**Product**
A rotating cobalt-60 radiotherapy unit with its patient couch.

**Who needs it and why**
- An integrator is re-equipping one hospital's existing treatment bunker. The hospital wants daily treatments with little maintenance.
- Volume: 15 a year.

**Treatment**
- Source up to 200 TBq, in the standard teletherapy capsule, 800 mm from the axis.
- Half a turn either way from head-up, at 6°/s.
- Beam within 2 mm of the isocentre at every angle.
- Fields up to at least 300 × 300 mm. Field-shaping parts pass at most 2% of the beam.
- At least 240 mm free between isocentre and head. Accessories up to 20 kg.

**Patient**
- 150 kg.
- Couch surface down to 750 mm or lower, up to 1,250 mm or higher.
- Travel: 150 mm to either side, 600 mm lengthwise, 80° of turn either way.
- With the surface 100 mm under the isocentre, the head passes all round, and vertical fields from below, 200 mm wide, meet no metal.

**Safety**
- IEC 60601-1 and 60601-2-11.
- Source off: at most 0.02 mGy/h at 1 m.
- The beam ends within 3 s, even without mains or any signal.
- Staff can free the patient in a power cut.

**Site**
- Floor recess 200 mm deep, 1,300 wide and 2,800 long, ending 650 mm beyond the isocentre on the couch side.
- Ceiling 2,500 mm. At most 2,400 mm deep behind the isocentre.
- At most 7,500 kg.
- 230 V single phase, 3 kVA. No compressed air on site.

**Cost**
- Works cost €230,000 without the source.

**Maker**
- A medium-sized medical equipment firm with machining, fabrication, plastics, finishing and electronics shops. Outside it uses foundries, forges, moulders, extruders, heat treaters and licensed source handlers.

## Design

## What the source demands

200 TBq gives about 61 Gy/h at 1 m (200,000 GBq × 0.306 mGy/h). Bringing that to 0.02 mGy/h takes log(61,200/0.02) = 6.5 tenth-value layers: 260 mm of lead or 163 mm of tungsten heavy alloy. The shield rides at the end of an arm, so each kilogram there needs a counterweight. This decides most of the machine.

| Choice | Taken | Alternative | Why it loses |
|---|---|---|---|
| Shield round the parked source | Tungsten alloy core, 385 across, 499 kg | Lead | 287 mm radius, about 1.1 t |
| Moving the source | Air out, spring home | Motor both ways | Needs stored power to end the beam |
| Counterweight | Lead under the axis and on a tail | All under the axis | 853 kg fills that room, about half the moment needed |
| Gantry bearing | One slewing ring | Two bearings on a shaft | 300 mm more depth makes 2,444 mm |
| Couch lift | Double scissor | Single scissor | 1,360 mm links at the same angle, not 680 |
| | | Two-tube column | Over 500 mm closed; only 435 from turntable to platform with the surface at 750 |
| Covers | Vacuum-formed | Injection-moulded | Tool cost spread over 15 a year |

Tungsten stays where distance is short: core, drawer, primary collimator, jaws and trimmers. Lead does the rest, for cost.

## Getting the source home

The capsule lies in a drawer that slides 400 mm from core to beam. The return spring has 4 mm wire, 50 mm mean diameter and 37 coils, so 0.56 N/mm. Fitted at 611 mm from 930 free, it holds the parked drawer with 180 N; fully out it pushes with 405 N. Friction is estimated at 125 N, so the spring wins everywhere. A 40 mm cylinder at 5 bar, fed by the cabinet's own compressor, gives 628 N outward.

Two valves in series ride in the arm; either vents the cylinder. They sit there because a kinked hose from the stand could otherwise trap air. A red rod shows at the nose when the drawer leaves home, and a bar through the front plug can push a stuck drawer back.

## Balancing the gantry

The head, about 1.2 t at 0.77 m, makes some 9 kN m. The drive gives 3.9 kN m, so the gantry must balance. Five 249 kg lead segments on the drum's tail complete the 853 kg block under the axis. Lying 0.40 m behind the ring, they also take 4.9 kN m off its tilting load.

The arm is a closed welded box. The gantry's ring seats and the flanges between drum, arm and head are faced by at least 2.5 mm after welding, because weld distortion would move the isocentre. The axis lies 1,190 mm up, so the inverted head clears the couch foot.

## Shaping the field

Jaws 60 mm high pass 10^(−60/25) = 0.4%; 45 mm trimmers pass 1.6%. The jaws slide straight on rods, which is simpler than swinging them about the source but blurs the edge. Trimmers nearer the patient cut the penumbra at small fields from 38 to 25 mm for one pair and from 25 to 19 mm for the other.

## Carrying the patient

With the scissor lowest, its links stand at 9.5°. The screw then pulls 51 kN, which lifts 51 × tan 9.5°/2 = 4.3 kN before friction. A 120 N m brake sits on the screw itself, against about 73 N m from that load.

Six sideways guide blocks bear 2,760 N m of roll; a patient on the edge makes 810. With 150 kg on the top's root bar, 783 mm ahead of the front blocks, the two 70 × 40 aluminium members see 31 MPa, and the far one about 43 across its screw holes.

| Axis | Asked | Available |
|---|---|---|
| Gantry | 830 N m with one tail segment off | 3,900 N m |
| Turntable | 444 N m from a 200 N shove at 2.22 m | 800 N m |
| Lift | about 4.0 kN | 4.2 kN rated, 5.6 peak. Not shown to be enough: pin and shoe friction has to be worked out, and the rest posts lengthened towards a 750 mm surface if it takes too much |
| Jaw | 360 N, hanging | 660 N |
| Collimator | 78 N m at worst: 29 from an accessory 150 mm off centre, 49 with both jaw pairs uneven | 60 N m rated, 120 peak; the worst case overloads the rating, so the motor's heat must be calculated or a stronger gearmotor fitted |
| Couch slides | 150 N push | 320 N |

## Pieces for fifteen machines a year

| Family | Material | Process and what it asks |
|---|---|---|
| Pit frame, stand, head shell | S235 | Cut, welded; critical seats faced afterwards |
| Drum, arm, couch foot | S355 | The same |
| Shield core, drawer, jaws | Tungsten heavy alloy | Bought sintered and ground |
| Counterweights, beam block | Lead | Bought cast; resin bedding inside the welded shells |
| Cabinet, partition | DC01, 2 mm | Laser-cut, folded; pressed-in nuts |
| Large covers | ABS | Vacuum-formed; draft and round edges |
| Links, tracks | S355 | Laser-cut; bores and slots machined |
| Scissor shafts; shoes | 42CrMo4; phosphor bronze | Turned; sawn and bored |
| Carriage, top frame | Aluminium 6061-T6 | Laser-cut or sawn |
| Couch panels | Phenolic laminate | Cut from sheet |
| Winding cassette | PA12 | Nylon powder printing, for its channels |
| Drive pinions, racks | C45 | Hobbed or cut |

Slewing rings, gearmotors, encoders, guides, ball screw, cylinder and switchgear are bought.

## Cables that survive turning

The gantry harness, safety cable and air hose each coil in their own channel round the tail. A slip ring feeds the collimator. Couch cables run under the floor, bow slackly to the turntable's axis and follow the scissor. A break in the two-channel stop loop cuts all ten axis motors and both source valves.

## Building and reaching it

1. Grout the pit frame; fit turntable and stand.
2. Bolt on ring and drum, then arm, counterweights and head.
3. Fit the drawer with a dummy source; add the collimator.
4. Wire the gantry and fit its covers. Build the couch upward from its foot, covers included, then fit the turntable drive and disc.
5. Test the stop loop. A licensed supplier loads the source.

The cylinder leaves through a hand hole while the drawer stays parked. The turntable motor lifts out at a floor hatch with the couch in place.

## Check against the brief

| Target | Verdict |
|---|---|
| 15 a year | Met: no piece needs a costly mould |
| Daily use, little maintenance | Not shown: the fatigue life of return spring, coiled cables and hose is still to be calculated |
| Source off, 0.02 mGy/h | Missed: 7.3 layers on average, but an estimated 6.4 at the thinnest, or 0.024 mGy/h. Survey required. Before release the safe needs more shielding over its thin places: where it must lie, how thick, and the counterweight for it have to be worked out. On top, where the hood leaves only 2 mm, tungsten alloy must replace the lead cap. The model still has the lead cap and lacks the added shielding |
| 800 mm; half a turn either way; 6°/s | Met: ±180°; 1,500 rpm/1,444 gives 6.2°/s |
| Beam within 2 mm | To be tested: estimated 1.85 mm |
| Beam ends in 3 s | To be tested: estimated 2.4 s |
| 300 × 300 field; 2% | Met: 350 × 350, extreme corners slightly rounded; 1.6% |
| 240 mm free | Met: 271 mm under the touch guards |
| 20 kg accessories | To be tested |
| 150 kg patient | To be tested under load |
| Couch heights | Met: 679 to 1,404 mm |
| Couch travels | Met: ±200 mm, 700 mm, ±95° |
| Head passes all round | Met as drawn, with the couch centred and its window at the beam: 54 mm at the window beams' lower corners, but only about 20 mm between inverted hood and the couch foot's cowl and nose deck. The tolerances of these covers must be added up before release |
| 200 mm field from below | Met: about 245 mm |
| Freeing the patient | To be tested: battery releases slides and lift brakes |
| IEC standards | To be tested |
| Recess, ceiling, depth | Met: frame fits, and the floor plate's square end covers the recess's corners, where a round end would leave 244 mm for a foot to drop in; 2,260 mm swept; 2,144 mm over the door's screws |
| 7,500 kg | Met: planned at 5,900; drawn pieces add up to about 6,700 |
| 230 V, 3 kVA | To be tested: ratings total 2,730 W before losses, but of their 750 W each the gantry's load takes only 87 W (830 N m at 6°/s) and the lift's 100 W (4.0 kN at 25 mm/s) |
| €230,000 | Not costed: a priced parts list is needed; served by limited tungsten, welded plate and formed covers |

Trade-offs, and points still open:
- With the beam on, the head has only about 2.9 layers at its thinnest, which pass 0.13%. Open: check this against the leakage limits of IEC 60601-2-11, and thicken the head's lead where it fails.
- Wider or oblique fields from below cross the window's aluminium, which treatment plans must allow for.
- With the couch lower, well to one side or with its window away from the beam, the controller must limit the gantry.
- The gantry has a limit switch but no hard stop. Open: IEC 60601-1 wants an ultimate guard against over-travel, so add a stop or prove that switch and brake serve as one.
- The trim weights correct little, so lead blocks must arrive at their ordered mass.
- The building's floor must close the cabinet and partition from below, which the integrator has yet to confirm.

design.py (build123d, millimetres) builds the pieces and their assembly, and ends with product, the parts list, where each made piece names the folder of its shop programs. Its other words: bodies: what moves as one, the first standing still; joins: how the copies of a body hold; joints: a tree, each at 0 in the pose drawn; stops: copies that meet at the end of a range; loops: pins that close a linkage; couples: gears, screws, belts and cables; followers: pushed along until they touch; springs: their two ends; cables: drawn only; order: each copy with the way it comes from, and how far; show: about six seconds of the product at work; stands: false if it is held, hung or bolted down; mounted: what a wall, door or bench holds; slings: cloth or cord fast to two bodies; carries: the load of its use; yearly: how many are made in a year; spec: the ratings, loads, sizes and flows of such a product; drives: what moves each axis; tools: tool points with their payload; tolerances: datums, sizes and fits that matter, by piece. Part 1 of 7:

FILE: design.py
"""Rotating cobalt-60 radiotherapy unit, 800 mm from source to axis, with its couch."""
import math
from functools import cache

from build123d import *

# Sizes count from the finished floor under the isocentre; x runs along the gantry axis toward the couch.
PIT = 200  # the unit stands on the bottom of a pit in that floor, which is z = 0 of the assembly
HUB_Z, SOURCE_R = 1150, 800
AXIS_Z = 1190  # high enough for the head to swing over the couch foot's nose
SOURCE_Z = AXIS_Z + SOURCE_R


def sin(degrees):
    return math.sin(math.radians(degrees))


def cos(degrees):
    return math.cos(math.radians(degrees))


def tan(degrees):
    return math.tan(math.radians(degrees))


# ---------------------------------------------------------------- Parts list
S235, S355, DC01, C45 = "mild steel S235", "structural steel S355", "steel DC01", "steel C45"
ALU, STAINLESS = "aluminium 6061-T6", "stainless steel 304"
WHITE, CREAM, BEIGE, GREY = "#dededf paint", "#f1eee4 paint", "#d9c488 paint", "#6c6c6b paint"
FRAME, DARK, BLACK, RED, ZINC = "#56677a paint", "#2a2b2c paint", "#101010 plastic", "#b3161c plastic", "zinc steel"
PIECES, PLACES, BODIES = {}, {}, {"stand": []}
HERE = [Location()]
UP, DOWN, FORE, AFT, NEAR, FAR = (0, 0, 1), (0, 0, -1), (1, 0, 0), (-1, 0, 0), (0, -1, 0), (0, 1, 0)
BOTH = (-1, 1)


def listed(name, body, places, entry):
    """Enters a piece with the place of each copy; body is one name, or a name for each equal share of the copies."""
    PIECES[name], PLACES[name] = entry, list(places)
    bodies = [body] if isinstance(body, str) else body
    for k in range(len(places)):
        BODIES.setdefault(bodies[k * len(bodies) // len(places)], []).append(f"{name}-{k + 1}")


def made(name, body, material, finish, places=HERE, **more):
    listed(name, body, places, {"folder": name.lower().replace(" ", "_"), "material": material, "finish": finish, **more})


def bought(name, body, what, places=HERE, **more):
    listed(name, body, places, {"bought": what, **more})


def copies(name, shape):
    return [Pos(0, 0, PIT) * place * shape for place in PLACES[name]]


def facing(way, x, y, z, x_dir=None):
    """A place whose z points this way."""
    return Plane((x, y, z), x_dir=x_dir or (FAR if abs(way[0]) > 0.9 else FORE), z_dir=way).location


def across(x):
    """For a plate drawn in (y, z), from this x forward."""
    return Plane.YZ.offset(x).location


def flanks(inner, thickness):
    """For a near and a far plate drawn in (x, z), this far from the middle."""
    return [Plane.XZ.offset(inner).location, Plane.XZ.offset(-inner - thickness).location]


def sideways(points, y):
    """Places on both flanks that face outward."""
    return [facing((0, side, 0), x, side * y, z) for side in BOTH for x, z in points]


def ring(radius, count, start=0, centre=(0, 0)):
    return [(centre[0] + radius * cos(start + 360 * k / count), centre[1] + radius * sin(start + 360 * k / count)) for k in range(count)]


def grid(xs, ys):
    return [(x, y) for x in xs for y in ys]


def pair(size, centre=0):
    return (centre - size, centre + size)


# ---------------------------------------------------------------- Features
def block(x0, x1, y0, y1, z0, z1, mode=Mode.ADD):
    add(Solid.make_box(x1 - x0, y1 - y0, z1 - z0, Plane((x0, y0, z0))), mode=mode)


def boss(d, start, end, points=((0, 0),), plane=Plane.XY, mode=Mode.ADD):
    """Round bosses square to a plane, between two offsets from it."""
    add([Solid.make_cylinder(d / 2, end - start, Plane(plane.from_local_coords((*p, start)), plane.x_dir, plane.z_dir)) for p in points], mode=mode)


def bore(d, start, end, points=((0, 0),), plane=Plane.XY):
    boss(d, start, end, points, plane, Mode.SUBTRACT)


def centre_line(corners, radii):
    """The straights of a bent strip, from tangent point to tangent point, and the turn after each (left is positive)."""
    points = [Vector(*c) for c in corners]
    ways = [(b - a).normalized() for a, b in zip(points, points[1:])]
    turns = [math.degrees(math.atan2(u.cross(v).Z, u.dot(v))) for u, v in zip(ways, ways[1:])]
    setback = [0, *(r * tan(abs(t) / 2) for r, t in zip(radii, turns)), 0]
    return [(a + way * p, b - way * q) for a, b, way, p, q in zip(points, points[1:], ways, setback, setback[1:])], turns


def strip(corners, thickness, inside):
    """The section of a bent sheet along the corners of its middle line; inside is the bend radius, or one for each bend."""
    radii = [r + thickness / 2 for r in (inside if isinstance(inside, list) else [inside] * (len(corners) - 2))]
    straights, _ = centre_line(corners, radii)
    with BuildSketch(mode=Mode.PRIVATE) as section:
        with BuildLine():
            ends = []
            for side in BOTH:
                skin = [[p + Vector(0, 0, side * thickness / 2).cross((b - a).normalized()) for p in (a, b)] for a, b in straights]
                for (a, b), after in zip(skin, skin[1:] + [None]):
                    Line(a, b)
                    if after:
                        TangentArc(b, after[0], tangent=b - a)
                ends.append((skin[0][0], skin[-1][1]))
            for a, b in zip(*ends):
                Line(a, b)
        make_face()
    return section.sketch


def bent(section, z0, z1):
    """A bent sheet from z0 to z1."""
    add(Solid.extrude(Pos(0, 0, z0) * strip(*section).face(), (0, 0, z1 - z0)))


def outline(corners, radius=0):
    with BuildSketch(mode=Mode.PRIVATE) as shape:
        area = sum(a[0] * b[1] - b[0] * a[1] for a, b in zip(corners, corners[1:] + corners[:1]))
        Polygon(*(corners if area > 0 else corners[::-1]), align=None)
        if radius:
            fillet(shape.vertices(), radius)
    return shape.sketch


def box(x0, x1, y0, y1):
    return [(x0, y0), (x1, y0), (x1, y1), (x0, y1)]


def mirrored(half, axis=0):
    """A whole outline from its half; axis is the coordinate that changes sign."""
    return half + [(-u, v) if axis == 0 else (u, -v) for u, v in half[::-1]]


def plate(corners, thickness, radius=0):
    add(Solid.extrude(outline(corners, radius).face(), (0, 0, thickness)))


def window(corners, radius, z0=-1, z1=100):
    add(Solid.extrude(Pos(0, 0, z0) * outline(corners, radius).face(), (0, 0, z1 - z0)), mode=Mode.SUBTRACT)


PITCH = {3: 0.5, 4: 0.7, 5: 0.8, 6: 1, 8: 1.25, 10: 1.5, 12: 1.75, 16: 2, 20: 2.5, 24: 3}
CLEAR = {3: 3.4, 4: 4.5, 5: 5.5, 6: 6.6, 8: 9, 10: 11, 12: 13.5, 16: 17.5, 20: 22, 24: 26}
SUNK_HEAD = {3: 6.72, 4: 8.96, 5: 11.2, 6: 13.44, 8: 17.92, 10: 22.4, 12: 26.88, 16: 33.6}
FACING = 2.5  # milled off every seat and flange that sets the isocentre, after welding
TOOLING_D = 7  # holes that hold these plates down for facing
TOOLING = {"ring seat": grid(pair(190), pair(335)), "turntable": ring(520, 4, 22.5), "stand": grid(pair(450), (-600, 250)), "drum inside": ring(110, 4), "drum outside": ring(195, 4),
           "arm": grid(pair(180), pair(250, AXIS_Z)), "neck inside": ring(145, 4, 45), "neck outside": grid(pair(228), pair(30)), "head": grid(pair(200), pair(100)), "platform": grid((560, 1240), pair(110))}


def countersink(size, top, bottom, points, plane=Plane.XY):
    """Holes for ISO 10642 screws whose heads lie flush with the offset top."""
    way, r = math.copysign(1, bottom - top), SUNK_HEAD[size] / 2
    bore(CLEAR[size], min(top, bottom), max(top, bottom), points, plane)
    add([Solid.make_cone(r, size / 2, r - size / 2, Plane(plane.from_local_coords((x, y, top)), z_dir=plane.z_dir * way)) for x, y in points], mode=Mode.SUBTRACT)


def backlash(module):
    return 0.05 * module


def root_fillet(module, teeth, angle):
    """A point of the trochoid that the hob's rounded tip leaves, as its radius and its angle from the tooth's middle."""
    pitch, corner, depth = module * teeth / 2, 0.2 * module, 1.05 * module
    aside = math.pi * module / 4 + backlash(module) / 2 - depth * tan(20) - corner / cos(20)
    u, v = depth * tan(angle) + corner * sin(angle), pitch - depth - corner * cos(angle)
    return math.hypot(u, v), 180 / teeth - math.degrees(math.atan2(u, v) - (depth * tan(angle) - aside) / pitch)


def gear(module, teeth, z0, z1):
    """Spur teeth of 20 degrees, with a tooth on +x."""
    pitch = module * teeth / 2
    base, root, tip = pitch * cos(20), pitch - 1.25 * module, pitch + module
    involute = lambda r: math.degrees(math.tan(math.acos(base / r)) - math.acos(base / r))
    half = lambda r: 90 / teeth - math.degrees(backlash(module) / 2 / pitch) + involute(pitch) - involute(r)
    at = lambda r, angle, k, side: Vector(r * cos(360 * k / teeth + side * angle), r * sin(360 * k / teeth + side * angle), z0)
    foot = [root_fillet(module, teeth, angle) for angle in (0, 30, 50, 62, 70)] if base > root else [(root, half(root))]
    flank, edges = foot + [(r, half(r)) for r in (0.55 * foot[-1][0] + 0.45 * tip, tip)], []
    for k in range(teeth):
        for side in BOTH:
            edges += [Edge.make_three_point_arc(*(at(*p, k, side) for p in flank[n:n + 3])) for n in range(0, len(flank) - 1, 2)]
        edges += [Edge.make_line(at(*flank[-1], k, -1), at(*flank[-1], k, 1)), Edge.make_line(at(*flank[0], k, 1), at(*flank[0], k + 1, -1))]
    add(Solid.extrude(Face(Wire(edges)), (0, 0, z1 - z0)))


def meshing(ring_teeth, teeth, angle):
    """How a pinion is turned to mesh with a ring that it stands beside at this angle."""
    return Rot(0, 0, angle + 180 + (180 + angle * ring_teeth) / teeth)


KEYS = {10: (3, 1.4), 14: (5, 2.3), 25: (8, 3.3), 40: (12, 3.3)}  # DIN 6885: width, depth in the hub
SHAFT_ENDS = {10: (4, 12, 1, 4), 14: (6, 18, 1.6, 5), 25: (10, 30, 2.5, 13), 40: (16, 50, 3, 3)}  # end screw, its ISO 7093 washer's diameter and thickness, recess in the pinion
GRIP = 0.06  # interference of press fits


def pinion(module, teeth, width, shaft):
    with BuildPart() as wheel:
        gear(module, teeth, 0, width)
        bore(shaft, 0, width)
        block(0, shaft / 2 + KEYS[shaft][1], *pair(KEYS[shaft][0] / 2), 0, width, Mode.SUBTRACT)
        _, washer, _, recess = SHAFT_ENDS[shaft]
        bore(washer + 2, width - recess, width)
    return wheel.part


def sleeve(outside, inside, length):
    with BuildPart() as bush:
        boss(outside, 0, length)
        bore(inside, 0, length)
    return bush.part


def end_washer(shaft):
    screw, washer, thickness, _ = SHAFT_ENDS[shaft]
    return sleeve(washer, screw + 0.5, thickness)


def in_recess(pinions, shaft, width, on_washer=False):
    """The places of the washers, or of the screws, that hold pinions on their shafts."""
    _, _, thickness, recess = SHAFT_ENDS[shaft]
    return [at * Pos(0, 0, width - recess + thickness * on_washer) for at in pinions]


# ---------------------------------------------------------------- Standard parts and bought units
# Gearmotors, encoders and switchgear have the usual cases of their ratings, and shafts and spacers are ordered to length
def tapped(size, points, z0, z1, male=False, pitch=None):
    return [{"male": male, "d": size, "pitch": pitch or PITCH[size], "from": [x, y, z0], "to": [x, y, z1]} for x, y in points]


def on(place, points, z, flip=False):
    """Places at points of a piece's own plane; flip turns them head down."""
    return [place * Pos(x, y, z) * Rot(180 * flip, 0, 0) for x, y in points]


def screws(name, body, size, places, **more):
    bought(name, body, size, places, **more)


CLINCH_HOLE, GROMMET_D, LUG_T = 5.4, 25, 1
STUD = {3: 6, 4: 8, 5: 8, 6: 12}


def spacers(name, body, size, length, places):
    threads = tapped(size, [(0, 0)], 0, -STUD[size], True) + tapped(size, [(0, 0)], length, length - min(length - 1, 3 * size))
    bought(name, body, f"male-female hexagon spacer M{size}x{length:g}", places, finish=ZINC, material=S235, threads=threads)


def hexagon(flats, z0, z1, mode=Mode.ADD):
    add(Solid.extrude(Face(Wire.make_polygon([(x, y, z0) for x, y in ring(flats / 2 / cos(30), 6)])), (0, 0, z1 - z0)), mode=mode)


@cache
def standard_shape(what):
    kind, size = what.rsplit(" M", 1)
    d, length = (float(v) for v in size.split("x"))
    key = {3: 2.5, 4: 3, 5: 4, 6: 5, 8: 6, 10: 8, 12: 10, 16: 14, 20: 17}[d]
    with BuildPart() as part:
        if kind == "ISO4762":
            boss({3: 5.5, 4: 7, 5: 8.5, 6: 10, 8: 13, 10: 16}.get(d, 1.5 * d), 0, d)
            boss(d, -length, 0)
            hexagon(key, d / 2, d, Mode.SUBTRACT)
        elif kind == "ISO7380":
            head = {4: 7.6, 5: 9.5, 6: 10.5}[d]
            boss(head, 0, 0.55 * d)
            fillet(part.edges().sort_by(Axis.Z)[-1], 0.38 * d)
            boss(d, -length, 0)
            hexagon(0.8 * key, 0.2 * d, d, Mode.SUBTRACT)
        elif kind == "ISO4026":
            boss(d, -length, 0)
            hexagon(d / 2, -d / 2, 0, Mode.SUBTRACT)
        elif kind == "ISO10642":
            Cone(d / 2, SUNK_HEAD[d] / 2, (SUNK_HEAD[d] - d) / 2, align=(Align.CENTER, Align.CENTER, Align.MAX))
            boss(d, -length, 0)
            hexagon(0.8 * key, -0.4 * d, 0, Mode.SUBTRACT)
        else:
            hexagon({3: 5.5, 4: 7, 5: 8, 6: 13}[d], 0, length)
            boss(d, -STUD[d], 0)
            bore(d, length - min(length - 1, 3 * d), length)
    return part.part


def dowel(d, length):
    with BuildPart() as part:
        boss(d, 0, length)
        chamfer(part.edges().filter_by(GeomType.CIRCLE), d / 10)
    return part.part


def make_standard(name):
    what = PIECES[name]["bought"]
    return dowel(*map(float, what.split()[1].split("x"))) if what.startswith("ISO2338") else standard_shape(what)


def coil_spring(size):
    return sleeve(size["outer"], size["outer"] - 2 * size["wire"], size["fitted_length"])


def hexagon_nut(size, flats, height):
    with BuildPart() as part:
        hexagon(flats, 0, height)
        bore(size, 0, height)
    return part.part


def make_clinch_nut():
    with BuildPart() as insert:
        boss(7.9, 0, 2)
        boss(CLINCH_HOLE, -0.9, 0)
        bore(4, -0.9, 2)
    return insert.part


def grommet(hole, inside, length):
    with BuildPart() as bush:
        boss(hole + 0.6, -length, 0)
        boss(hole + 5, 0, 2)
        bore(inside, -length, 2)
    return bush.part


def make_grommet():
    return grommet(GROMMET_D, 12, 12)


def worm_holes(size):
    return grid(pair(size["square"] / 2), pair(size["square"] / 2))


def worm_threads(size):
    """The box is tapped on both faces."""
    deep = 2.5 * size["screw"]
    return tapped(size["screw"], worm_holes(size), 0, -deep) + tapped(size["screw"], worm_holes(size), -size["depth"], deep - size["depth"])


def worm_plug(size):
    return (size["box"] / 4, size["box"] / 2 + size["length"] + size["motor"] / 5, -size["depth"] / 2)


def worm_case(size):
    """Worm box under z = 0 with its motor, brake, encoder and socket along +y; a sensor is the pod of an absolute encoder geared to its output, and a clutch frees that output from the worm wheel."""
    half, depth, d, length = size["box"] / 2, size["depth"], size["motor"], size["length"]
    axis = Plane((half / 2, half, -depth / 2), x_dir=FORE, z_dir=FAR)
    with BuildPart() as case:
        block(-half, half, -half, half, -depth, 0)
        fillet(case.edges().filter_by(Axis.Z), half / 6)
        for share, start, end in ((0.62, -0.05, 0.1), (1, 0.1, 0.66), (0.92, 0.66, 0.86), (0.74, 0.86, 1)):
            boss(share * d, start * length, end * length, plane=axis)
        boss(0.3 * d, length, length + d / 5, plane=axis)
        if "sensor" in size:
            boss(size["sensor"], half, half + size["sensor"] / 2, [(0, -depth / 2)], Plane.XZ)
        if "clutch" in size:
            boss(size["clutch"], -depth - 0.6 * size["clutch"], -depth)
        bore(1.5 * size["shaft"], -0.8 * depth, 0)
        if "screw" in size:
            bore(size["screw"], -2.5 * size["screw"], 0, worm_holes(size))
            bore(size["screw"], -depth, 2.5 * size["screw"] - depth, worm_holes(size))
    return case.part


def shaft_end(size, seat, width):
    """The centre thread's size, its floor, and the shaft's end, which stays short of the washer."""
    screw, _, _, recess = SHAFT_ENDS[size["shaft"]]
    end = seat + width - recess - 0.5
    return screw, end - 2.25 * screw, end


def drive_shaft(size, seat, width):
    """An output shaft: its journal inside the case, a shoulder at seat, and a keyed end."""
    d, (screw, floor, end) = size["shaft"], shaft_end(size, seat, width)
    with BuildPart() as shaft:
        boss(1.5 * d - 0.1, 0.1 - 0.8 * size["depth"], 0)
        boss(1.25 * d, 0, seat)
        boss(d - 0.04, seat, end)
        block(0, d / 2 + KEYS[d][1] - 0.3, *pair(KEYS[d][0] / 2 - 0.01), seat + 1, end - 1)
        bore(screw, floor, end)
    return shaft.part


def end_thread(size, seat, width):
    screw, floor, end = shaft_end(size, seat, width)
    return tapped(screw, [(0, 0)], end, floor)


def unit_holes(length):
    return [(0, y) for y in pair(length / 2 + 9)]


def switchgear(width, length, height, fins=0):
    """A cased unit on z = 0 with two screw lugs, a terminal strip and cooling slots."""
    with BuildPart() as unit:
        block(*pair(width / 2), *pair(length / 2), 0, height - 8)
        fillet(unit.edges().filter_by(Axis.Z), 3)
        block(*pair(width / 2 - 6), *pair(length / 2 + 18), 0, 3)
        block(*pair(width / 2 - 8), *pair(10), height - 8, height)
        for k in range(fins):
            block(width / 2 - 12, width / 2, *pair(length / 2), 12 + 10 * k, 18 + 10 * k, Mode.SUBTRACT)
        bore(CLEAR[5], 0, 3, unit_holes(length))
    return unit.part


BOARD_T, BOARD_LIFT = 1.6, 8
AXIS_BOARD, INTERLOCK_BOARD = (110, 58), (130, 80)
HEADERS_X, HEADER_Y = (-31, -8.5, 8.5, 31), 23
INTERLOCK_HEADERS = {"motor supply": (26, 12), "gantry": (48, 1), "parked": (-12, 33), "exposed": (2, 33), "gantry encoder": (18, 33), "valve 1": (34, 33), "valve 2": (46, 33), "supply": (10, -21),
                     "contactor": (-46, -33), "servo drives": (-30, -33), "table encoder": (-12, -33), "safety relay": (6, -33), "air pressure": (22, -33), "couch": (48, -10), "console": (40, -33)}


def board_holes(size):
    return grid(pair(size[0] / 2 - 5), pair(size[1] / 2 - 5))


def board(size):
    with BuildPart() as card:
        plate(box(*pair(size[0] / 2), *pair(size[1] / 2)), BOARD_T)
        bore(3.2, 0, BOARD_T, board_holes(size))
    return card.part


def shifted(points, x, y):
    return [(x + u, y + v) for u, v in points]


def either_side(points):
    return [(side * y, z) for side in BOTH for y, z in points]


# ---------------------------------------------------------------- Outer forms
# Each form is a solid; inset = WALL gives the room inside its cover, which is also the forming tool.
WALL, DEEP_WALL = 4, 3
COLUMN_BACK, COLUMN_EDGE, COLUMN_CROWN, COLUMN_HALF = -1386, -1062, -1018, 258
HEAD_HALF, FLARE_X, CHEEK_R, NOSE_R = 308, -440, 470, 275
BAND_T, BAND_RECESS, BAND_LAP = 3, 12, 22
BAND_OUT = COLUMN_HALF - BAND_RECESS
BAND_IN = BAND_OUT - BAND_T
BAND_LEVEL_X, BAND_TOP, BAND_BOTTOM = 130, 2063, 1985
MITRE_BACK, MITRE_OUT, MITRE_IN = (COLUMN_BACK, 1870), (-1236, 1745), (COLUMN_EDGE, 1612)
ARCH_R = ((BAND_LEVEL_X - MITRE_IN[0]) ** 2 + (BAND_BOTTOM - MITRE_IN[1]) ** 2) / (2 * (BAND_BOTTOM - MITRE_IN[1]))
HOOD_TOP, HOOD_TILT, DOME_PEAK_X, DOME_SWEEP, DOME_ACROSS = 2250, 9, 130, 5200, 2000
LEDGE = Plane((FLARE_X, 0, 2022), z_dir=(sin(22), 0, cos(22)))  # where the shoulder steps down to the dome
BOWL_Z, BOWL_R, BOWL_HOLE_R, CROOK_X = 1645, 293, 269, -636
BELLY_X, BELLY_SLOPE = -320, 21
FACE_Z, FACE_R = 1495, 231
BEZEL_X, BEZEL_R = -978, 234
PLATE_X, PLATE_HALF, PLATE_H, TOE_X = -1394, 675, 1470, -1125
PARTITION_X, PARTITION_D, PARTITION_HALF, PARTITION_H = -1475, 180, 1050, 2090
FLOOR_T = 15


def slab(profile, half):
    """A side outline (x, z) drawn out to both sides."""
    return extrude(Plane.XZ * profile, half, both=True, mode=Mode.PRIVATE)


def head_plan(inset, back, half=HEAD_HALF, cheek=CHEEK_R, nose=NOSE_R, neck=COLUMN_HALF):
    """The head from above: a straight neck, a hollow flare, the cheek and the nose."""
    flare = 2 * math.atan2(half - neck, -FLARE_X)
    turn = math.acos((cheek - half) / (cheek - nose))
    on_cheek = lambda a: ((cheek - inset) * math.sin(a), half - cheek + (cheek - inset) * math.cos(a))
    with BuildSketch(mode=Mode.PRIVATE) as plan:
        with BuildLine():
            Line((back, neck - inset), (FLARE_X, neck - inset))
            TangentArc((FLARE_X, neck - inset), on_cheek(-flare), tangent=(1, 0))
            RadiusArc(on_cheek(-flare), on_cheek(turn), cheek - inset)
            mirror(about=Plane.XZ)
            RadiusArc(on_cheek(turn), (on_cheek(turn)[0], -on_cheek(turn)[1]), nose - inset)
            Line((back, neck - inset), (back, inset - neck))
        make_face()
    return plan.sketch


def under_edge(corner, level, lap=0, back=None):
    """All that lies under one edge of the band, seen from the side; the edge rises in one arc from the mitre and runs level round the nose."""
    start, back = (corner[0], corner[1] + lap), back or (corner[0] - 1, corner[1] + lap)
    with BuildSketch(mode=Mode.PRIVATE) as side:
        with BuildLine():
            TangentArc((BAND_LEVEL_X, level + lap), start, tangent=(-1, 0))
            Polyline(start, back, (-1600, back[1]), (-1600, 1200), (600, 1200), (600, level + lap), (BAND_LEVEL_X, level + lap))
        make_face()
    return side.sketch


HOOD_SCRAP = under_edge(MITRE_OUT, BAND_TOP, back=(MITRE_BACK[0] + 20, MITRE_BACK[1]))
BOWL_KEEP = under_edge(MITRE_IN, BAND_BOTTOM)


def crown(centre, radius, across, inset):
    """A barrel about y whose rim is crowned with the radius across."""
    rise = across - math.sqrt((across - inset) ** 2 - 400 ** 2)
    with BuildSketch(Plane.XY.offset(centre[1]), mode=Mode.PRIVATE) as rim:
        with BuildLine():
            edge = ThreePointArc((centre[0] + radius - rise, -400), (centre[0] + radius - inset, 0), (centre[0] + radius - rise, 400))
            Polyline(edge @ 1, (centre[0], 400), (centre[0], -400), edge @ 0)
        make_face()
    return revolve(rim.sketch, Axis((centre[0], 0, centre[1]), (0, -1, 0)), 180, mode=Mode.PRIVATE)


@cache
def dome_form(inset):
    lean, brim, skirt = 13, 2056, 200
    plan = lambda z: Pos(0, 0, z) * head_plan(inset / cos(lean) + (z - brim) * tan(lean), -1100)
    with BuildPart() as dome:
        loft([plan(brim - 66), plan(HOOD_TOP + 60)], ruled=True)
        add(crown((DOME_PEAK_X, HOOD_TOP - DOME_SWEEP), DOME_SWEEP, DOME_ACROSS, inset), mode=Mode.INTERSECT)
        top = dome.faces().sort_by(Axis.Z)[-1]
        fillet(top.edges().sort_by(Axis.X)[1:], 80 - inset)
        split(bisect_by=Plane.XY.offset(brim))
        loft([Pos(skirt * tan(HOOD_TILT), 0, brim - skirt) * head_plan(inset - skirt * tan(1.3), -1100), plan(brim)], ruled=True)
    return dome.part


@cache
def shoulder_form(inset):
    sweep_r, waist = 1600, Plane((COLUMN_BACK, 0, 1900), x_dir=(0, 1, 0), z_dir=(cos(HOOD_TILT), 0, sin(HOOD_TILT)))
    half = COLUMN_HALF + 3 - inset
    with BuildPart() as shoulder:
        with BuildSketch(waist.offset(-200)) as section:
            Polygon((-half - 7, -300), (half + 7, -300), (half, 0), (half - 34, 350), (34 - half, 350), (-half, 0), align=None)
            fillet(section.vertices().group_by(Axis.Y)[1], 600 - inset)
        extrude(amount=1500)
        add(crown((-535, 610), sweep_r, 1400, inset), mode=Mode.INTERSECT)
        top = [f for f in shoulder.faces() if f.geom_type not in (GeomType.PLANE, GeomType.CYLINDER)]
        fillet([e for f in top for e in f.edges() if abs(e.center().Y) > 150], 30 - inset)
        split(bisect_by=LEDGE.offset(-inset), keep=Keep.BOTTOM)
        split(bisect_by=Plane.YZ.offset(COLUMN_BACK + inset))
        ends = shoulder.faces().filter_by(LEDGE) + shoulder.faces().filter_by(Plane.YZ)
        fillet([e for f in ends for e in f.edges().sort_by(Axis.Z)[1:]], 12 - inset)
    return shoulder.part


@cache
def hood_form(inset):
    with BuildPart() as hood:
        add(dome_form(inset))
        add(Solid.make_box(600, 800, 600, Plane((-1190, -400, 1700))).split(LEDGE.offset(-inset - 2), Keep.BOTTOM), mode=Mode.SUBTRACT)
        split(bisect_by=Plane.YZ.offset(-880))
        add(shoulder_form(inset))
    return hood.part


@cache
def bowl_form(inset):
    # height, half width, cheek radius, nose radius, half width of the neck
    rows = [(BOWL_Z - 10, 292, 300, 288, 232), (1750, 299, 385, 278, 247), (1880, 305, 450, 276, 256), (2020, HEAD_HALF + 1, CHEEK_R + 4, NOSE_R, COLUMN_HALF + 3)]
    belly_r = 480
    with BuildPart() as bowl:
        loft([Plane.XY.offset(z) * head_plan(inset * 1.03, CROOK_X - 60, *row) for z, *row in rows])
        with BuildSketch(Plane((BELLY_X, 0, BOWL_Z), x_dir=(0, 1, 0), z_dir=(cos(BELLY_SLOPE), 0, -sin(BELLY_SLOPE)))):
            with Locations((0, belly_r)):
                Circle(belly_r - inset)
                Rectangle(2 * (belly_r - inset), 1000, align=(Align.CENTER, Align.MIN))
        extrude(amount=1000, both=True, mode=Mode.INTERSECT)
        split(bisect_by=Plane.XY.offset(BOWL_Z + inset))
        belly, sole = bowl.faces().filter_by(GeomType.CYLINDER)[0], bowl.faces().sort_by(Axis.Z)[0]
        fillet([e for e in belly.edges() if e in sole.edges()], 60 - inset)
        under = [e for f in bowl.faces() if f.normal_at().Z < -0.7 for e in f.edges()]
        fillet([e for e in under if under.count(e) == 1 and e.center().X > CROOK_X - 30], 9 - inset)
    return bowl.part


FRONT_R = 680


@cache
def front_form(inset):
    """The column's crowned face, the throat that leans out of it, and the soffit of the arm."""
    throat_r, lean, soffit_r = 300, 30, 480
    with BuildPart() as front:
        with BuildSketch(Plane.YZ.offset(BAND_LEVEL_X)):
            with Locations((0, BAND_BOTTOM - 69 + soffit_r)):
                Circle(soffit_r - inset)
        revolve(axis=Axis((BAND_LEVEL_X, 0, BAND_BOTTOM - ARCH_R), (0, -1, 0)), revolution_arc=50)
        with Locations((COLUMN_CROWN - FRONT_R, 0, 1400)):
            Cylinder(FRONT_R - inset, 1800, rotation=(0, 0, 180))
        with BuildSketch(Plane((COLUMN_CROWN, 0, 1415), x_dir=(-cos(lean), 0, sin(lean)), z_dir=(sin(lean), 0, cos(lean))).offset(-40)):
            with Locations((throat_r, 0)):
                Circle(throat_r - inset)
        extrude(amount=600)
        with Locations((-900, 0, 1350)):
            Box(900, 2 * BAND_IN + 30, 1500, mode=Mode.INTERSECT)
    return front.part


SHELL_HALF, SHELL_TAPER, SHELL_DRAFT = 326, 2.6, 1.3  # narrower at the front, to leave the forming tool


def shell_flank(side):
    """The flat flank of the counterweight shell; its normal points outward."""
    return Plane((COLUMN_BACK, side * SHELL_HALF, 340), z_dir=(tan(SHELL_DRAFT), side, tan(SHELL_TAPER)))


@cache
def shell_form(inset):
    arcs = [(2500, 3.8), (215, 92), (1000, 53)]  # radius and angle, from the back of the belly round to the tips
    with BuildPart() as shell:
        for y, grow in ((-340, -4 - inset * 1.03), (0, 44 - inset), (340, -4 - inset * 1.03)):
            with BuildSketch(Plane.XZ.offset(y)):
                with BuildLine():
                    first = last = PolarLine((COLUMN_BACK - 60 + grow * sin(1.5), 335 - grow * cos(1.5)), 70, 1.5)
                    for radius, angle in arcs:
                        last = JernArc(last @ 1, last % 1, radius + grow, angle)
                    Line(last @ 1, first @ 0)
                make_face()
        loft()
        for side in (-1, 1):
            split(bisect_by=shell_flank(side).offset(-inset), keep=Keep.BOTTOM)
        split(bisect_by=Plane.YZ.offset(COLUMN_BACK - 30))
        fillet([e for e in shell.edges() if abs(e.center().Y) > 200 and e.center().X > COLUMN_BACK - 25], 12 - inset)
    return shell.part


def cup_form(face_r, rim_r, depth, bulge, edge_r, inset):
    """A round cup, face down on z = 0, whose wall bulges; it runs on past the rim."""
    slope = math.degrees(math.atan2(rim_r - face_r, depth))
    with BuildPart() as cup:
        with BuildSketch(Plane.XZ) as half:
            with BuildLine():
                step = inset / cos(slope)
                wall = ThreePointArc((face_r - step, 0), ((face_r + rim_r) / 2 + bulge - step, depth / 2), (rim_r - step, depth))
                run_on = Line(wall @ 1, wall @ 1 + (wall % 1) * 30)
                Polyline(run_on @ 1, (0, (run_on @ 1).Y), (0, 0), wall @ 0)
            make_face()
            if inset:
                Rectangle(2 * rim_r, 2 * inset, mode=Mode.SUBTRACT)
            fillet(half.vertices().group_by(Axis.Y)[0].sort_by(Axis.X)[-1], edge_r - inset)
        revolve(axis=Axis.Z)
    return cup.part


CUP_DEPTH = BOWL_Z - 4 - FACE_Z


def collimator_form(inset):
    return cup_form(FACE_R, BOWL_R - 1, CUP_DEPTH, 5, 10, inset)


def bezel_form(inset):
    return cup_form(BEZEL_R, BEZEL_R + 7, BEZEL_X - COLUMN_EDGE, 1, 8, inset)


POD_AT = Pos(BELLY_X, 0, BOWL_Z) * Rot(0, BELLY_SLOPE, 0)
POD_LEAN, POD_END = 10, Plane((-22, 0, 0), z_dir=(cos(8), 0, -sin(8)))


@cache
def pod_form(inset):
    """A keel with a round bottom under the bowl's belly; the distance projector shines through its blunt end."""
    with BuildPart() as pod:
        with BuildSketch(Plane.YZ.offset(20)) as section:
            Polygon(*mirrored([(56, -120), (56 + 160 * tan(POD_LEAN), 40)]), align=None)
            fillet(section.vertices().group_by(Axis.Y)[0], 60)
            if inset:
                offset(amount=-inset)
        extrude(amount=-540)
        split(bisect_by=POD_END.offset(-inset), keep=Keep.BOTTOM)
        fillet(pod.faces().sort_by(Axis.X)[-1].edges().sort_by(Axis.Z)[:-1], 18 - inset)
        split(bisect_by=Plane((-490, 0, 0), z_dir=(1, 0, 0.1)))
    return pod.part


@cache
def back_plate_form(inset):
    back, draft = PARTITION_X - 30, 1.3
    with BuildPart() as plate:
        with BuildSketch(Plane.XZ):
            Polygon((back, -30), (TOE_X, -15), (TOE_X, 66), (PLATE_X, 228), (PLATE_X, PLATE_H), (back, PLATE_H + 3), align=None)
            if inset:
                offset(amount=-inset, kind=Kind.INTERSECTION)
        extrude(amount=PLATE_HALF + 20, both=True)
        for side in (-1, 1):
            split(bisect_by=Plane((PLATE_X, side * (PLATE_HALF + 3), 0), z_dir=(tan(draft), side, 0)).offset(-inset), keep=Keep.BOTTOM)
        fillet([e for e in plate.edges() if e.center().X > back + 10 and not 200 < e.center().Z < 240], 16 - inset)
    return plate.part


FOOT_NOSE, FOOT_END, FOOT_HALF, FOOT_Z, FOOT_T = 172, 1400, 228, 20, 20
DECK_Z = FOOT_Z + FOOT_T
COWL_SWEEP, COWL_PEAK = 4600, (1430, 268)


@cache
def cowl_form(inset):
    """The foot's upper shell: a long arch that falls to a blunt nose."""
    with BuildPart() as cowl:
        with BuildSketch(Plane.XY.offset(-10)) as plan:
            Polygon((FOOT_NOSE, -215), (520, -260), (1448, -260), (1448, 260), (520, 260), (FOOT_NOSE, 215), align=None)
            fillet(plan.vertices().group_by(Axis.X)[1], 2500)
            fillet(plan.vertices().group_by(Axis.X)[0] + plan.vertices().group_by(Axis.X)[-1], 45)
            if inset:
                offset(amount=-inset)
        extrude(amount=320, taper=1.5)
        with Locations((COWL_PEAK[0], 0, COWL_PEAK[1] - COWL_SWEEP)):
            Cylinder(COWL_SWEEP - inset, 700, rotation=(90, 0, 0), mode=Mode.INTERSECT)
        fillet(cowl.faces().sort_by(SortBy.AREA)[-2:].sort_by(Axis.Z)[-1].edges(), 26 - inset)
    return cowl.part


TRAY_DRAFT = 1.3


def tray_form(x0, x1, half, z_closed, z_open, corner_r, edge_r, inset):
    """A drafted tray, closed at one level and running on past the other."""
    way = math.copysign(1, z_open - z_closed)
    with BuildPart() as tray:
        with BuildSketch(Plane(((x0 + x1) / 2, 0, z_open + 30 * way), x_dir=(1, 0, 0), z_dir=(0, 0, -way))):
            RectangleRounded(x1 - x0 - 2 * inset, 2 * (half - inset), corner_r - inset)
        extrude(amount=abs(z_open - z_closed) + 30 - inset, taper=TRAY_DRAFT)
        fillet(tray.edges().group_by(Axis.Z)[0 if way > 0 else -1], edge_r - inset)
    return tray.part


CARRIAGE_X0, CARRIAGE_X1, CARRIAGE_HALF, CARRIAGE_TOP = 338, 1452, 251, 927


@cache
def carriage_form(inset):
    return tray_form(CARRIAGE_X0, CARRIAGE_X1, CARRIAGE_HALF, CARRIAGE_TOP, 720, 20, 13, inset)


SKIRT_HALF, SKIRT_TOP, SKIRT_FRONT, SKIRT_GAP = 249, 776, 728, 4


@cache
def skirt_form(inset):
    """The beige skirt round the lift's platform: its underside is an arch that dips toward the gantry."""
    with BuildPart() as skirt:
        with BuildSketch(Plane.XZ) as side:
            with BuildLine():
                arch = ThreePointArc((392, 592), (885, 678), (1432, 708))
                Polyline(arch @ 1, (1438, 830), (364, 830), (370, 650), arch @ 0)
            make_face()
            fillet(side.vertices().sort_by(Axis.X)[1], 90)
            if inset:
                offset(amount=-inset, kind=Kind.INTERSECTION)
        extrude(amount=SKIRT_HALF + 20, both=True)
        for way in BOTH:
            split(bisect_by=Plane((0, way * SKIRT_HALF, SKIRT_TOP), z_dir=(0, way, -tan(TRAY_DRAFT))).offset(-inset), keep=Keep.BOTTOM)
        fillet([e for e in skirt.edges() if e.center().Z < 820], 14 - inset)
    return skirt.part


# ---------------------------------------------------------------- Pit frame, grouted in
# Floor plate, hatch and turntable cover the pit in front of the white plate; the building's floor must close the cabinet and the partition from below.
TUBE, TUBE_WALL, TUBE_R = 100, 8, 12
RUNNER_X, RUNNER_Y, BEARER_HALF = (-2120, 200), 300, 600
FLOOR_SCREWS, HATCH_SCREWS = (grid((-1060, -680), pair(y)) for y in (540, 260))
HATCH_HALF, FLOOR_SEAM = 290, 0.5
PIT_CLEAT_X, TABLE_CLEAT_X, CLEAT_H, CLEAT_RISE, CLEAT_SCREWS, BUNDLE_D = -560, 20, 50, 34, grid([0], pair(22)), 22
SOLE_X, SOLE_HALF, SOLE_T = (-2135, -1485), 622, 25
STAND_BOLTS = grid((-1560, -1740, -1830), pair(580)) + [(-1560, 200), (-1560, -200)]
CABINET_SCREWS_X, SOLE_EARTH, FOOT_EARTH = (-2080, -1715), (-2110, -350), (330, -60)
STAND_DOWELS = grid([-1560], pair(400))  # reamed once the gantry's axis has been set to meet the turntable's
SEAT_T, CARRIER_T, NOTCH_HALF = 35, 6, 75
SEAT_AT = Pos(0, 0, -TUBE)
BIG_MODULE, BIG_PINION, TABLE_TEETH, MAIN_TEETH = 6, 18, 122, 130
TABLE_DRIVE = dict(box=130, depth=92, square=106, screw=8, motor=76, length=200, shaft=25)
TABLE_SEAT, TABLE_FACE = CARRIER_T + 1.5, 42  # of the pinion
TABLE_MESH = BIG_MODULE * (TABLE_TEETH + BIG_PINION) / 2
TABLE_RACE, TABLE_INNER_BOLTS, TABLE_OUTER_BOLTS = 644, ring(300, 12, 15), ring(342.5, 12)
CARRIER_BOLTS = grid((-50, 10), pair(100))
ENCODER_D, ENCODER_SPIGOT, ENCODER_HOLES = 58, (36, 10), ring(24, 3, 60)  # the usual 58 mm clamping flange: spigot 36 x 10, three screws on 48, shaft 10 x 20
ENCODER_PLATE_T, ENCODER_PLATE_SCREWS = 5, grid([0], pair(72))
# name: x, y, width, length, height
SOLE_UNITS = {"Transformer": (-2000, -480, 190, 200, 220), "Battery": (-2000, -220, 170, 180, 175), "Compressor": (-2000, 90, 150, 300, 220), "Air receiver": (-2000, 430, 160, 200, 380)}


def frame_tube(x0, x1):
    with BuildPart() as tube:
        with BuildSketch(Plane.YZ.offset(x0)):
            RectangleRounded(TUBE, TUBE, TUBE_R)
            RectangleRounded(TUBE - 2 * TUBE_WALL, TUBE - 2 * TUBE_WALL, TUBE_R - TUBE_WALL, mode=Mode.SUBTRACT)
        extrude(amount=x1 - x0)
    return tube.part


def make_runner():
    with BuildPart() as runner:
        add(frame_tube(*RUNNER_X))
        bore(25, *pair(TUBE / 2), grid((-1900, -1300, -870), [0]))  # for M24 floor anchors
        bore(6, 0, TUBE / 2, shifted(CLEAT_SCREWS, PIT_CLEAT_X, 0), Plane.XZ)
    return runner.part


def make_stand_bearer():
    return frame_tube(*pair(BEARER_HALF))


def make_floor_bearer():
    """Stands out from one runner, and leaves the way to the turntable's gearmotor open."""
    with BuildPart() as bearer:
        add(frame_tube(RUNNER_Y - TUBE / 2 - 20, BEARER_HALF))
        bore(8, 0, TUBE / 2, grid((HATCH_SCREWS[1][1], FLOOR_SCREWS[1][1]), [0]))
    return bearer.part


def make_sole_plate():
    with BuildPart() as sole:
        plate(box(*SOLE_X, *pair(SOLE_HALF)), SOLE_T, 10)
        bore(20, 0, SOLE_T, STAND_BOLTS)
        bore(16, 6, SOLE_T, STAND_DOWELS)
        bore(5, 0, SOLE_T, [SOLE_EARTH])
        bore(5, 0, SOLE_T, [p for x, y, _, length, _ in SOLE_UNITS.values() for p in shifted(unit_holes(length), x, y)])
        for start in (-SOLE_HALF, SOLE_HALF - 14):
            bore(4, start, start + 14, grid(CABINET_SCREWS_X, [SOLE_T / 2]), Plane.XZ)
    return sole.part


def make_ring_seat():
    """Gearmotor and encoder stand in open notches: each is unbolted through the turntable's openings and slides clear of the ring with its pinion."""
    with BuildPart() as seat:
        plate(mirrored([(-520, 130), (-220, 365), (200, 365), (470, 60)], 1), SEAT_T, 40)
        bore(520, 0, SEAT_T)
        bore(TOOLING_D, 0, SEAT_T, TOOLING["ring seat"])
        bore(TABLE_RACE, SEAT_T - FACING, SEAT_T)
        bore(12, 0, SEAT_T, TABLE_INNER_BOLTS)
        window(box(-600, TABLE_DRIVE["box"] / 2 + 5 - TABLE_MESH, *pair(NOTCH_HALF)), 10)
        window(box(TABLE_MESH - ENCODER_D / 2 - 2, 600, *pair(ENCODER_D / 2 + 2)), 25)
        bore(10, 0, SEAT_T, shifted(CARRIER_BOLTS, -TABLE_MESH, 0))
        bore(6, SEAT_T - 15, SEAT_T, shifted(ENCODER_PLATE_SCREWS, TABLE_MESH, 0))
    return seat.part


def make_motor_carrier():
    with BuildPart() as carrier:
        plate(box(*pair(70), *pair(120)), CARRIER_T, 10)
        bore(40, 0, CARRIER_T)
        countersink(8, CARRIER_T, 0, worm_holes(TABLE_DRIVE))
        bore(CLEAR[10], 0, CARRIER_T, CARRIER_BOLTS)
    return carrier.part


WIPER_R = 592


def make_floor_plate():
    """Its square end covers the pit's corners, where a foot could drop in."""
    with BuildPart() as floor:
        plate(mirrored([(TOE_X + 1, PLATE_HALF), (PLATE_HALF - 20, PLATE_HALF), (PLATE_HALF, PLATE_HALF - 20)], 1), FLOOR_T)
        bore(2 * WIPER_R + 3, 0, FLOOR_T)
        block(TOE_X, 0, *pair(HATCH_HALF + FLOOR_SEAM), 0, FLOOR_T, Mode.SUBTRACT)
        countersink(8, FLOOR_T, 0, FLOOR_SCREWS)
    return floor.part


def make_floor_hatch():
    """The turntable's gearmotor lifts out here."""
    with BuildPart() as hatch:
        plate(box(TOE_X + 1, 0, *pair(HATCH_HALF)), FLOOR_T)
        bore(2 * WIPER_R + 3, 0, FLOOR_T)
        countersink(8, FLOOR_T, 0, HATCH_SCREWS)
    return hatch.part


def make_cable_cleat():
    with BuildPart() as cleat:
        block(*pair(20), *pair(32), 0, CLEAT_H)
        bore(BUNDLE_D, *pair(20), [(0, CLEAT_RISE)], Plane.YZ)
        fillet(cleat.edges().filter_by(GeomType.CIRCLE), 3)
        bore(CLEAR[6], 0, CLEAT_H, CLEAT_SCREWS)
    return cleat.part


made("Runner", "stand", S235, FRAME, [Pos(0, y, -1.5 * TUBE) for y in pair(RUNNER_Y)])
made("Stand bearer", "stand", S235, FRAME, [Pos(x, 0, -TUBE / 2) * Rot(0, 0, 90) for x in (-2060, -1560)])
made("Floor bearer", "stand", S235, FRAME, [Pos(x, 0, -TUBE / 2) * Rot(0, 0, math.copysign(90, y)) for x, y in FLOOR_SCREWS])
made("Sole plate", "stand", S235, FRAME)
made("Ring seat", "stand", S235, FRAME, [SEAT_AT])
made("Floor plate", "stand", S235, "#ecd9a0 paint")
made("Floor hatch", "stand", S235, "#ecd9a0 paint")
screws("Floor screw", "stand", "ISO10642 M8x25", on(Location(), FLOOR_SCREWS + HATCH_SCREWS, FLOOR_T), finish="#ecd9a0 paint")

# ---------------------------------------------------------------- Turntable
TABLE_RING_AT = SEAT_AT * Pos(0, 0, SEAT_T - FACING)
TABLE_RING_H, TABLE_INNER_H, TABLE_PLATE_T, DISC_T, TABLE_FACED = 56, 40, 25, 4, 750
TABLE_PLATE_AT = TABLE_RING_AT * Pos(0, 0, TABLE_RING_H - FACING)
FOOT_BOLTS, FOOT_CABLE = grid((280, 380, 470), pair(110)), [(250, 0)]
FOOT_CABLE_D, DISC_R, DISC_SCREWS = 40, WIPER_R - 18.5, [ring(470, 1, angle)[0] for angle in (*pair(67.5), *pair(157.5))]
PAD_X, PAD_HALF = (215, 520), 160
TABLE_OPENING, TABLE_OPENINGS, TABLE_HAND_HOLE = box(385, 555, *pair(125)), range(90, 271, 45), [(-150, 0)]
ENCODER_SIZE, ENCODER_SEAT, ENCODER_FACE = dict(depth=25, shaft=10), ENCODER_SPIGOT[1] + 0.5, 24
BLOCK = 30  # square bar for stops and posts
TABLE_SWING, TABLE_OVERRUN, TABLE_STOP_R, TABLE_STOP_ANGLE, TABLE_STOP_H, TABLE_DOG_D = 95, 3, 420, 150, 48, 18
TABLE_DOG_ANGLE = TABLE_STOP_ANGLE - math.degrees(math.asin((BLOCK + TABLE_DOG_D) / 2 / TABLE_STOP_R)) - TABLE_SWING - TABLE_OVERRUN
TABLE_DOGS = [ring(TABLE_STOP_R, 1, angle)[0] for angle in pair(TABLE_DOG_ANGLE)]


def inner_ring(bore_d, race_d, height, hole, bolts):
    """The fixed ring of a sealed slewing bearing; its raceway stays undrawn."""
    with BuildPart() as inner:
        boss(race_d - 0.1, 0, height)
        bore(bore_d, 0, height)
        bore(hole, 0, height, bolts)
    return inner.part


def toothed_ring(race_d, module, teeth, z0, z1, size, bolts):
    with BuildPart() as outer:
        gear(module, teeth, z0, z1)
        bore(race_d, z0, z1)
        bore(size, z0, z1, bolts)
    return outer.part


def make_table_inner_ring():
    inside = 572
    with BuildPart() as inner:
        add(inner_ring(inside, TABLE_RACE, TABLE_INNER_H, CLEAR[12], TABLE_INNER_BOLTS))
        boss(9, -inside / 2 - 1, 14 - inside / 2, [(0, TABLE_INNER_H / 2)], Plane.YZ)  # grease nipple
    return inner.part


def make_table_outer_ring():
    return toothed_ring(TABLE_RACE, BIG_MODULE, TABLE_TEETH, 11, TABLE_RING_H, 12, TABLE_OUTER_BOLTS)


def make_table_gearmotor():
    return worm_case(TABLE_DRIVE)


def make_table_drive_shaft():
    return drive_shaft(TABLE_DRIVE, TABLE_SEAT, TABLE_FACE)


def make_table_pinion():
    return pinion(BIG_MODULE, BIG_PINION, TABLE_FACE, TABLE_DRIVE["shaft"])


def make_table_end_washer():
    return end_washer(TABLE_DRIVE["shaft"])


def clamping_flange(length):
    boss(ENCODER_D, -length, 0)
    boss(ENCODER_SPIGOT[0] - 0.04, 0, ENCODER_SPIGOT[1])
    bore(15, -20, ENCODER_SPIGOT[1])
    bore(4, -8, 0, ENCODER_HOLES)


def make_ring_encoder():
    with BuildPart() as case:
        clamping_flange(70)
        boss(16, -85, -70)
    return case.part


def make_encoder_plate():
    with BuildPart() as carrier:
        plate(box(*pair(33), *pair(84)), ENCODER_PLATE_T, 8)
        bore(ENCODER_SPIGOT[0] + 0.2, 0, ENCODER_PLATE_T)
        bore(CLEAR[4], 0, ENCODER_PLATE_T, ENCODER_HOLES)
        bore(CLEAR[6], 0, ENCODER_PLATE_T, ENCODER_PLATE_SCREWS)
    return carrier.part


def make_encoder_shaft():
    return drive_shaft(ENCODER_SIZE, ENCODER_SEAT, ENCODER_FACE)


def make_encoder_pinion():
    return pinion(BIG_MODULE, BIG_PINION, ENCODER_FACE, ENCODER_SIZE["shaft"])


def make_encoder_end_washer():
    return end_washer(ENCODER_SIZE["shaft"])


def make_turntable_plate():
    """The openings reach the ring's teeth, the gearmotor's bolts and the encoder; the hand hole reaches the grease nipple and the cables."""
    with BuildPart() as table:
        boss(2 * WIPER_R - 6, 0, TABLE_PLATE_T)
        add(sleeve(TABLE_FACED, TABLE_RACE - 0.1, FACING), mode=Mode.SUBTRACT)
        countersink(12, TABLE_PLATE_T, 0, TABLE_OUTER_BOLTS)
        bore(16, 0, TABLE_PLATE_T, FOOT_BOLTS)
        bore(12, 0, TABLE_PLATE_T, TABLE_DOGS)
        bore(FOOT_CABLE_D, 0, TABLE_PLATE_T, FOOT_CABLE)
        for angle in TABLE_OPENINGS:
            extrude(Rot(0, 0, angle) * outline(TABLE_OPENING, 30), TABLE_PLATE_T, mode=Mode.SUBTRACT)
        bore(200, 0, TABLE_PLATE_T, TABLE_HAND_HOLE)
        bore(6, 0, TABLE_PLATE_T, shifted(CLEAT_SCREWS, TABLE_CLEAT_X, 0))
        bore(5, TABLE_PLATE_T - 14, TABLE_PLATE_T, DISC_SCREWS)
        bore(TOOLING_D, 0, TABLE_PLATE_T, TOOLING["turntable"])
    return table.part


def make_table_stop():
    """Just past either end of the range, a screw's head under the turntable plate meets one of these posts on the ring seat"""
    with BuildPart() as post:
        block(*pair(BLOCK / 2), *pair(BLOCK / 2), 0, TABLE_STOP_H)
    return post.part

def under_foot(grow):
    return outline(box(PAD_X[0] - grow, 2 * DISC_R, *pair(PAD_HALF + grow)), 20 + grow)


def make_turntable_disc():
    """Lifts over the wiper ring and slides out from round the couch's foot, which stays bolted down."""
    with BuildPart() as disc:
        boss(2 * DISC_R, 0, DISC_T)
        extrude(under_foot(FLOOR_SEAM), DISC_T, mode=Mode.SUBTRACT)
        countersink(5, DISC_T, 0, DISC_SCREWS)
    return disc.part


def make_disc_tongue():
    """The part of the disc that stays under the foot."""
    with BuildPart() as tongue:
        boss(2 * DISC_R, 0, DISC_T)
        extrude(under_foot(0), DISC_T, mode=Mode.INTERSECT)
        bore(CLEAR[16], 0, DISC_T, FOOT_BOLTS)
        bore(FOOT_CABLE_D, 0, DISC_T, FOOT_CABLE)
    return tongue.part


def make_wiper_ring():
    """Closes the gap to the floor plate to 1.5; it has no lip"""
    with BuildPart() as wiper:
        boss(2 * WIPER_R, 0, DISC_T)
        bore(2 * WIPER_R - 36, 0, DISC_T)
    return wiper.part


TABLE_RING = "sealed four-point slewing ring bearing 744 x 572 x 56, module 6, 122 teeth"
TABLE_MOTOR = "worm geared motor 230 V 200 W 1500 rpm, 440:1, with brake and encoder"
ENCODER = "multiturn absolute encoder 58 mm 24 V with clamping flange and keyed shaft"
TABLE_MOTOR_AT = SEAT_AT * Pos(-TABLE_MESH, 0, SEAT_T)
TABLE_SHAFT_AT = TABLE_MOTOR_AT * meshing(TABLE_TEETH, BIG_PINION, 180)
bought("Table inner ring", "stand", TABLE_RING, [TABLE_RING_AT], finish="blackened steel", grams=23000)
bought("Table outer ring", "turntable", TABLE_RING, [TABLE_RING_AT], finish="blackened steel", grams=31000, threads=tapped(12, TABLE_OUTER_BOLTS, TABLE_RING_H, 11))
screws("Table ring bolt", "stand", "ISO4762 M12x65", on(TABLE_RING_AT, TABLE_INNER_BOLTS, TABLE_INNER_H))
bought("Table gearmotor", "stand", TABLE_MOTOR, [TABLE_MOTOR_AT * Rot(0, 0, 90)], finish=DARK, grams=9000, threads=worm_threads(TABLE_DRIVE))
bought("Table drive shaft", "table pinion", TABLE_MOTOR, [TABLE_SHAFT_AT], finish="steel", grams=1000, threads=end_thread(TABLE_DRIVE, TABLE_SEAT, TABLE_FACE))
made("Motor carrier", "stand", S355, FRAME, [TABLE_MOTOR_AT])
screws("Table motor screw", "stand", "ISO10642 M8x20", on(TABLE_MOTOR_AT, worm_holes(TABLE_DRIVE), CARRIER_T))
screws("Carrier bolt", "stand", "ISO4762 M10x25", on(TABLE_MOTOR_AT, CARRIER_BOLTS, CARRIER_T))
made("Table pinion", "table pinion", C45, "blackened steel", [TABLE_SHAFT_AT * Pos(0, 0, TABLE_SEAT)])
bought("Table end washer", "table pinion", "large washer ISO 7093, 10", in_recess(PLACES["Table pinion"], TABLE_DRIVE["shaft"], TABLE_FACE), finish=ZINC, material=S235)
screws("Table end screw", "table pinion", "ISO4762 M10x20", in_recess(PLACES["Table pinion"], TABLE_DRIVE["shaft"], TABLE_FACE, True))
made("Turntable plate", "turntable", S235, FRAME, [TABLE_PLATE_AT])
screws("Turntable screw", "turntable", "ISO10642 M12x50", on(TABLE_PLATE_AT, TABLE_OUTER_BOLTS, TABLE_PLATE_T))
made("Table stop", "stand", S235, FRAME, [SEAT_AT * Rot(0, 0, angle) * Pos(TABLE_STOP_R, 0, SEAT_T) for angle in pair(TABLE_STOP_ANGLE)])
screws("Table stop screw", "turntable", "ISO4762 M12x20", on(TABLE_PLATE_AT, TABLE_DOGS, 0, True))
made("Turntable disc", "turntable", S235, "#ecd9a0 paint", [Pos(0, 0, FLOOR_T - DISC_T)])
made("Disc tongue", "turntable", S235, "#ecd9a0 paint", [Pos(0, 0, FLOOR_T - DISC_T)])
screws("Disc screw", "turntable", "ISO10642 M5x16", on(Location(), DISC_SCREWS, FLOOR_T), finish="#ecd9a0 paint")
CLEATS_AT = [facing(NEAR, PIT_CLEAT_X, RUNNER_Y - TUBE / 2, -1.5 * TUBE), *on(TABLE_PLATE_AT, [(TABLE_CLEAT_X, 0)], 0, True)]
bought("Cable cleat", ["stand", "turntable"], "two-part cable cleat with rubber liner for a bundle of 22", CLEATS_AT, finish=BLACK, material="PA6")
screws("Cleat screw", ["stand", "turntable"], "ISO4762 M6x60", [p for at in CLEATS_AT for p in on(at, CLEAT_SCREWS, CLEAT_H)])
made("Wiper ring", "turntable", "ABS", "white plastic", [Pos(0, 0, FLOOR_T - DISC_T)])

# ---------------------------------------------------------------- Stand, main ring and gantry drive
STAND_X, STAND_T, STAND_HALF, STAND_Z, STAND_TOP, RIB_Y = -1620, 40, 570, 2 * SOLE_T, 1680, 500
MAIN_RING_H, MAIN_RACE, MAIN_INNER_BOLTS, MAIN_OUTER_BOLTS = 80, 630, ring(277, 16, 11.25), ring(352, 16, 11.25)
STAND_BORE, BOLT_HATCH = 490, MAIN_OUTER_BOLTS[1:2]  # all the ring's bolts are tightened from the cabinet, the turning ones through this hole
MAIN_DRIVE = dict(box=200, depth=140, motor=120, length=290, shaft=40)
MAIN_SEAT, MAIN_FACE = STAND_T + 10, 62  # of the pinion
MAIN_PILOT, MAIN_FLANGE_T, MAIN_MOTOR_BOLTS = 80, 15, grid(pair(125), pair(125))
MAIN_MESH = BIG_MODULE * (MAIN_TEETH + BIG_PINION) / 2
# The limit switch has its own pinion on the ring. Its cams turn 106 degrees over the gantry's whole travel, so that the two ends can't be mistaken;
# they force both channels of the stop loop open 4 degrees past either end, and keep them open from there on.
ENCODER_ANGLE, LIMIT_ANGLE = 90, 120
READERS = [Rot(0, 0, angle) * Pos(MAIN_MESH, 0, STAND_T) for angle in (ENCODER_ANGLE, LIMIT_ANGLE)]
CASSETTE_R, CASSETTE_T, CASSETTE_FOOT_H, CASSETTE_FEET = (150, 290), 4, 40, [ring(308, 1, angle)[0] for angle in (15, 75)]
CASSETTE_SLEEVE_D, CASSETTE_COLLAR_T = 10, 1
CASSETTES = [Rot(0, 0, angle) for angle in range(45, 360, 90)]
TIE_POST = ring(335, 1, 228)[0]
STAND_BACK = Plane((STAND_X - STAND_T, 0, AXIS_Z), x_dir=FAR, z_dir=FORE).location
MAIN_RING_AT = STAND_BACK * Pos(0, 0, STAND_T - FACING)
# name: y, z, width, length, height
STAND_UNITS = {"Servo drive": [(y, 330, 70, 180, 150) for y in (200, 300, 400)], "Power supply": [(80, 330, 85, 125, 130)], "Contactor": [(y, 330, 55, 80, 95) for y in (-90, -20)],
               "Safety relay": [(-160, 330, 45, 100, 115)], "Stand terminal": [(-360, 720, 45, 100, 40)], "Earth bar": [(-420, 200, 40, 100, 24)]}
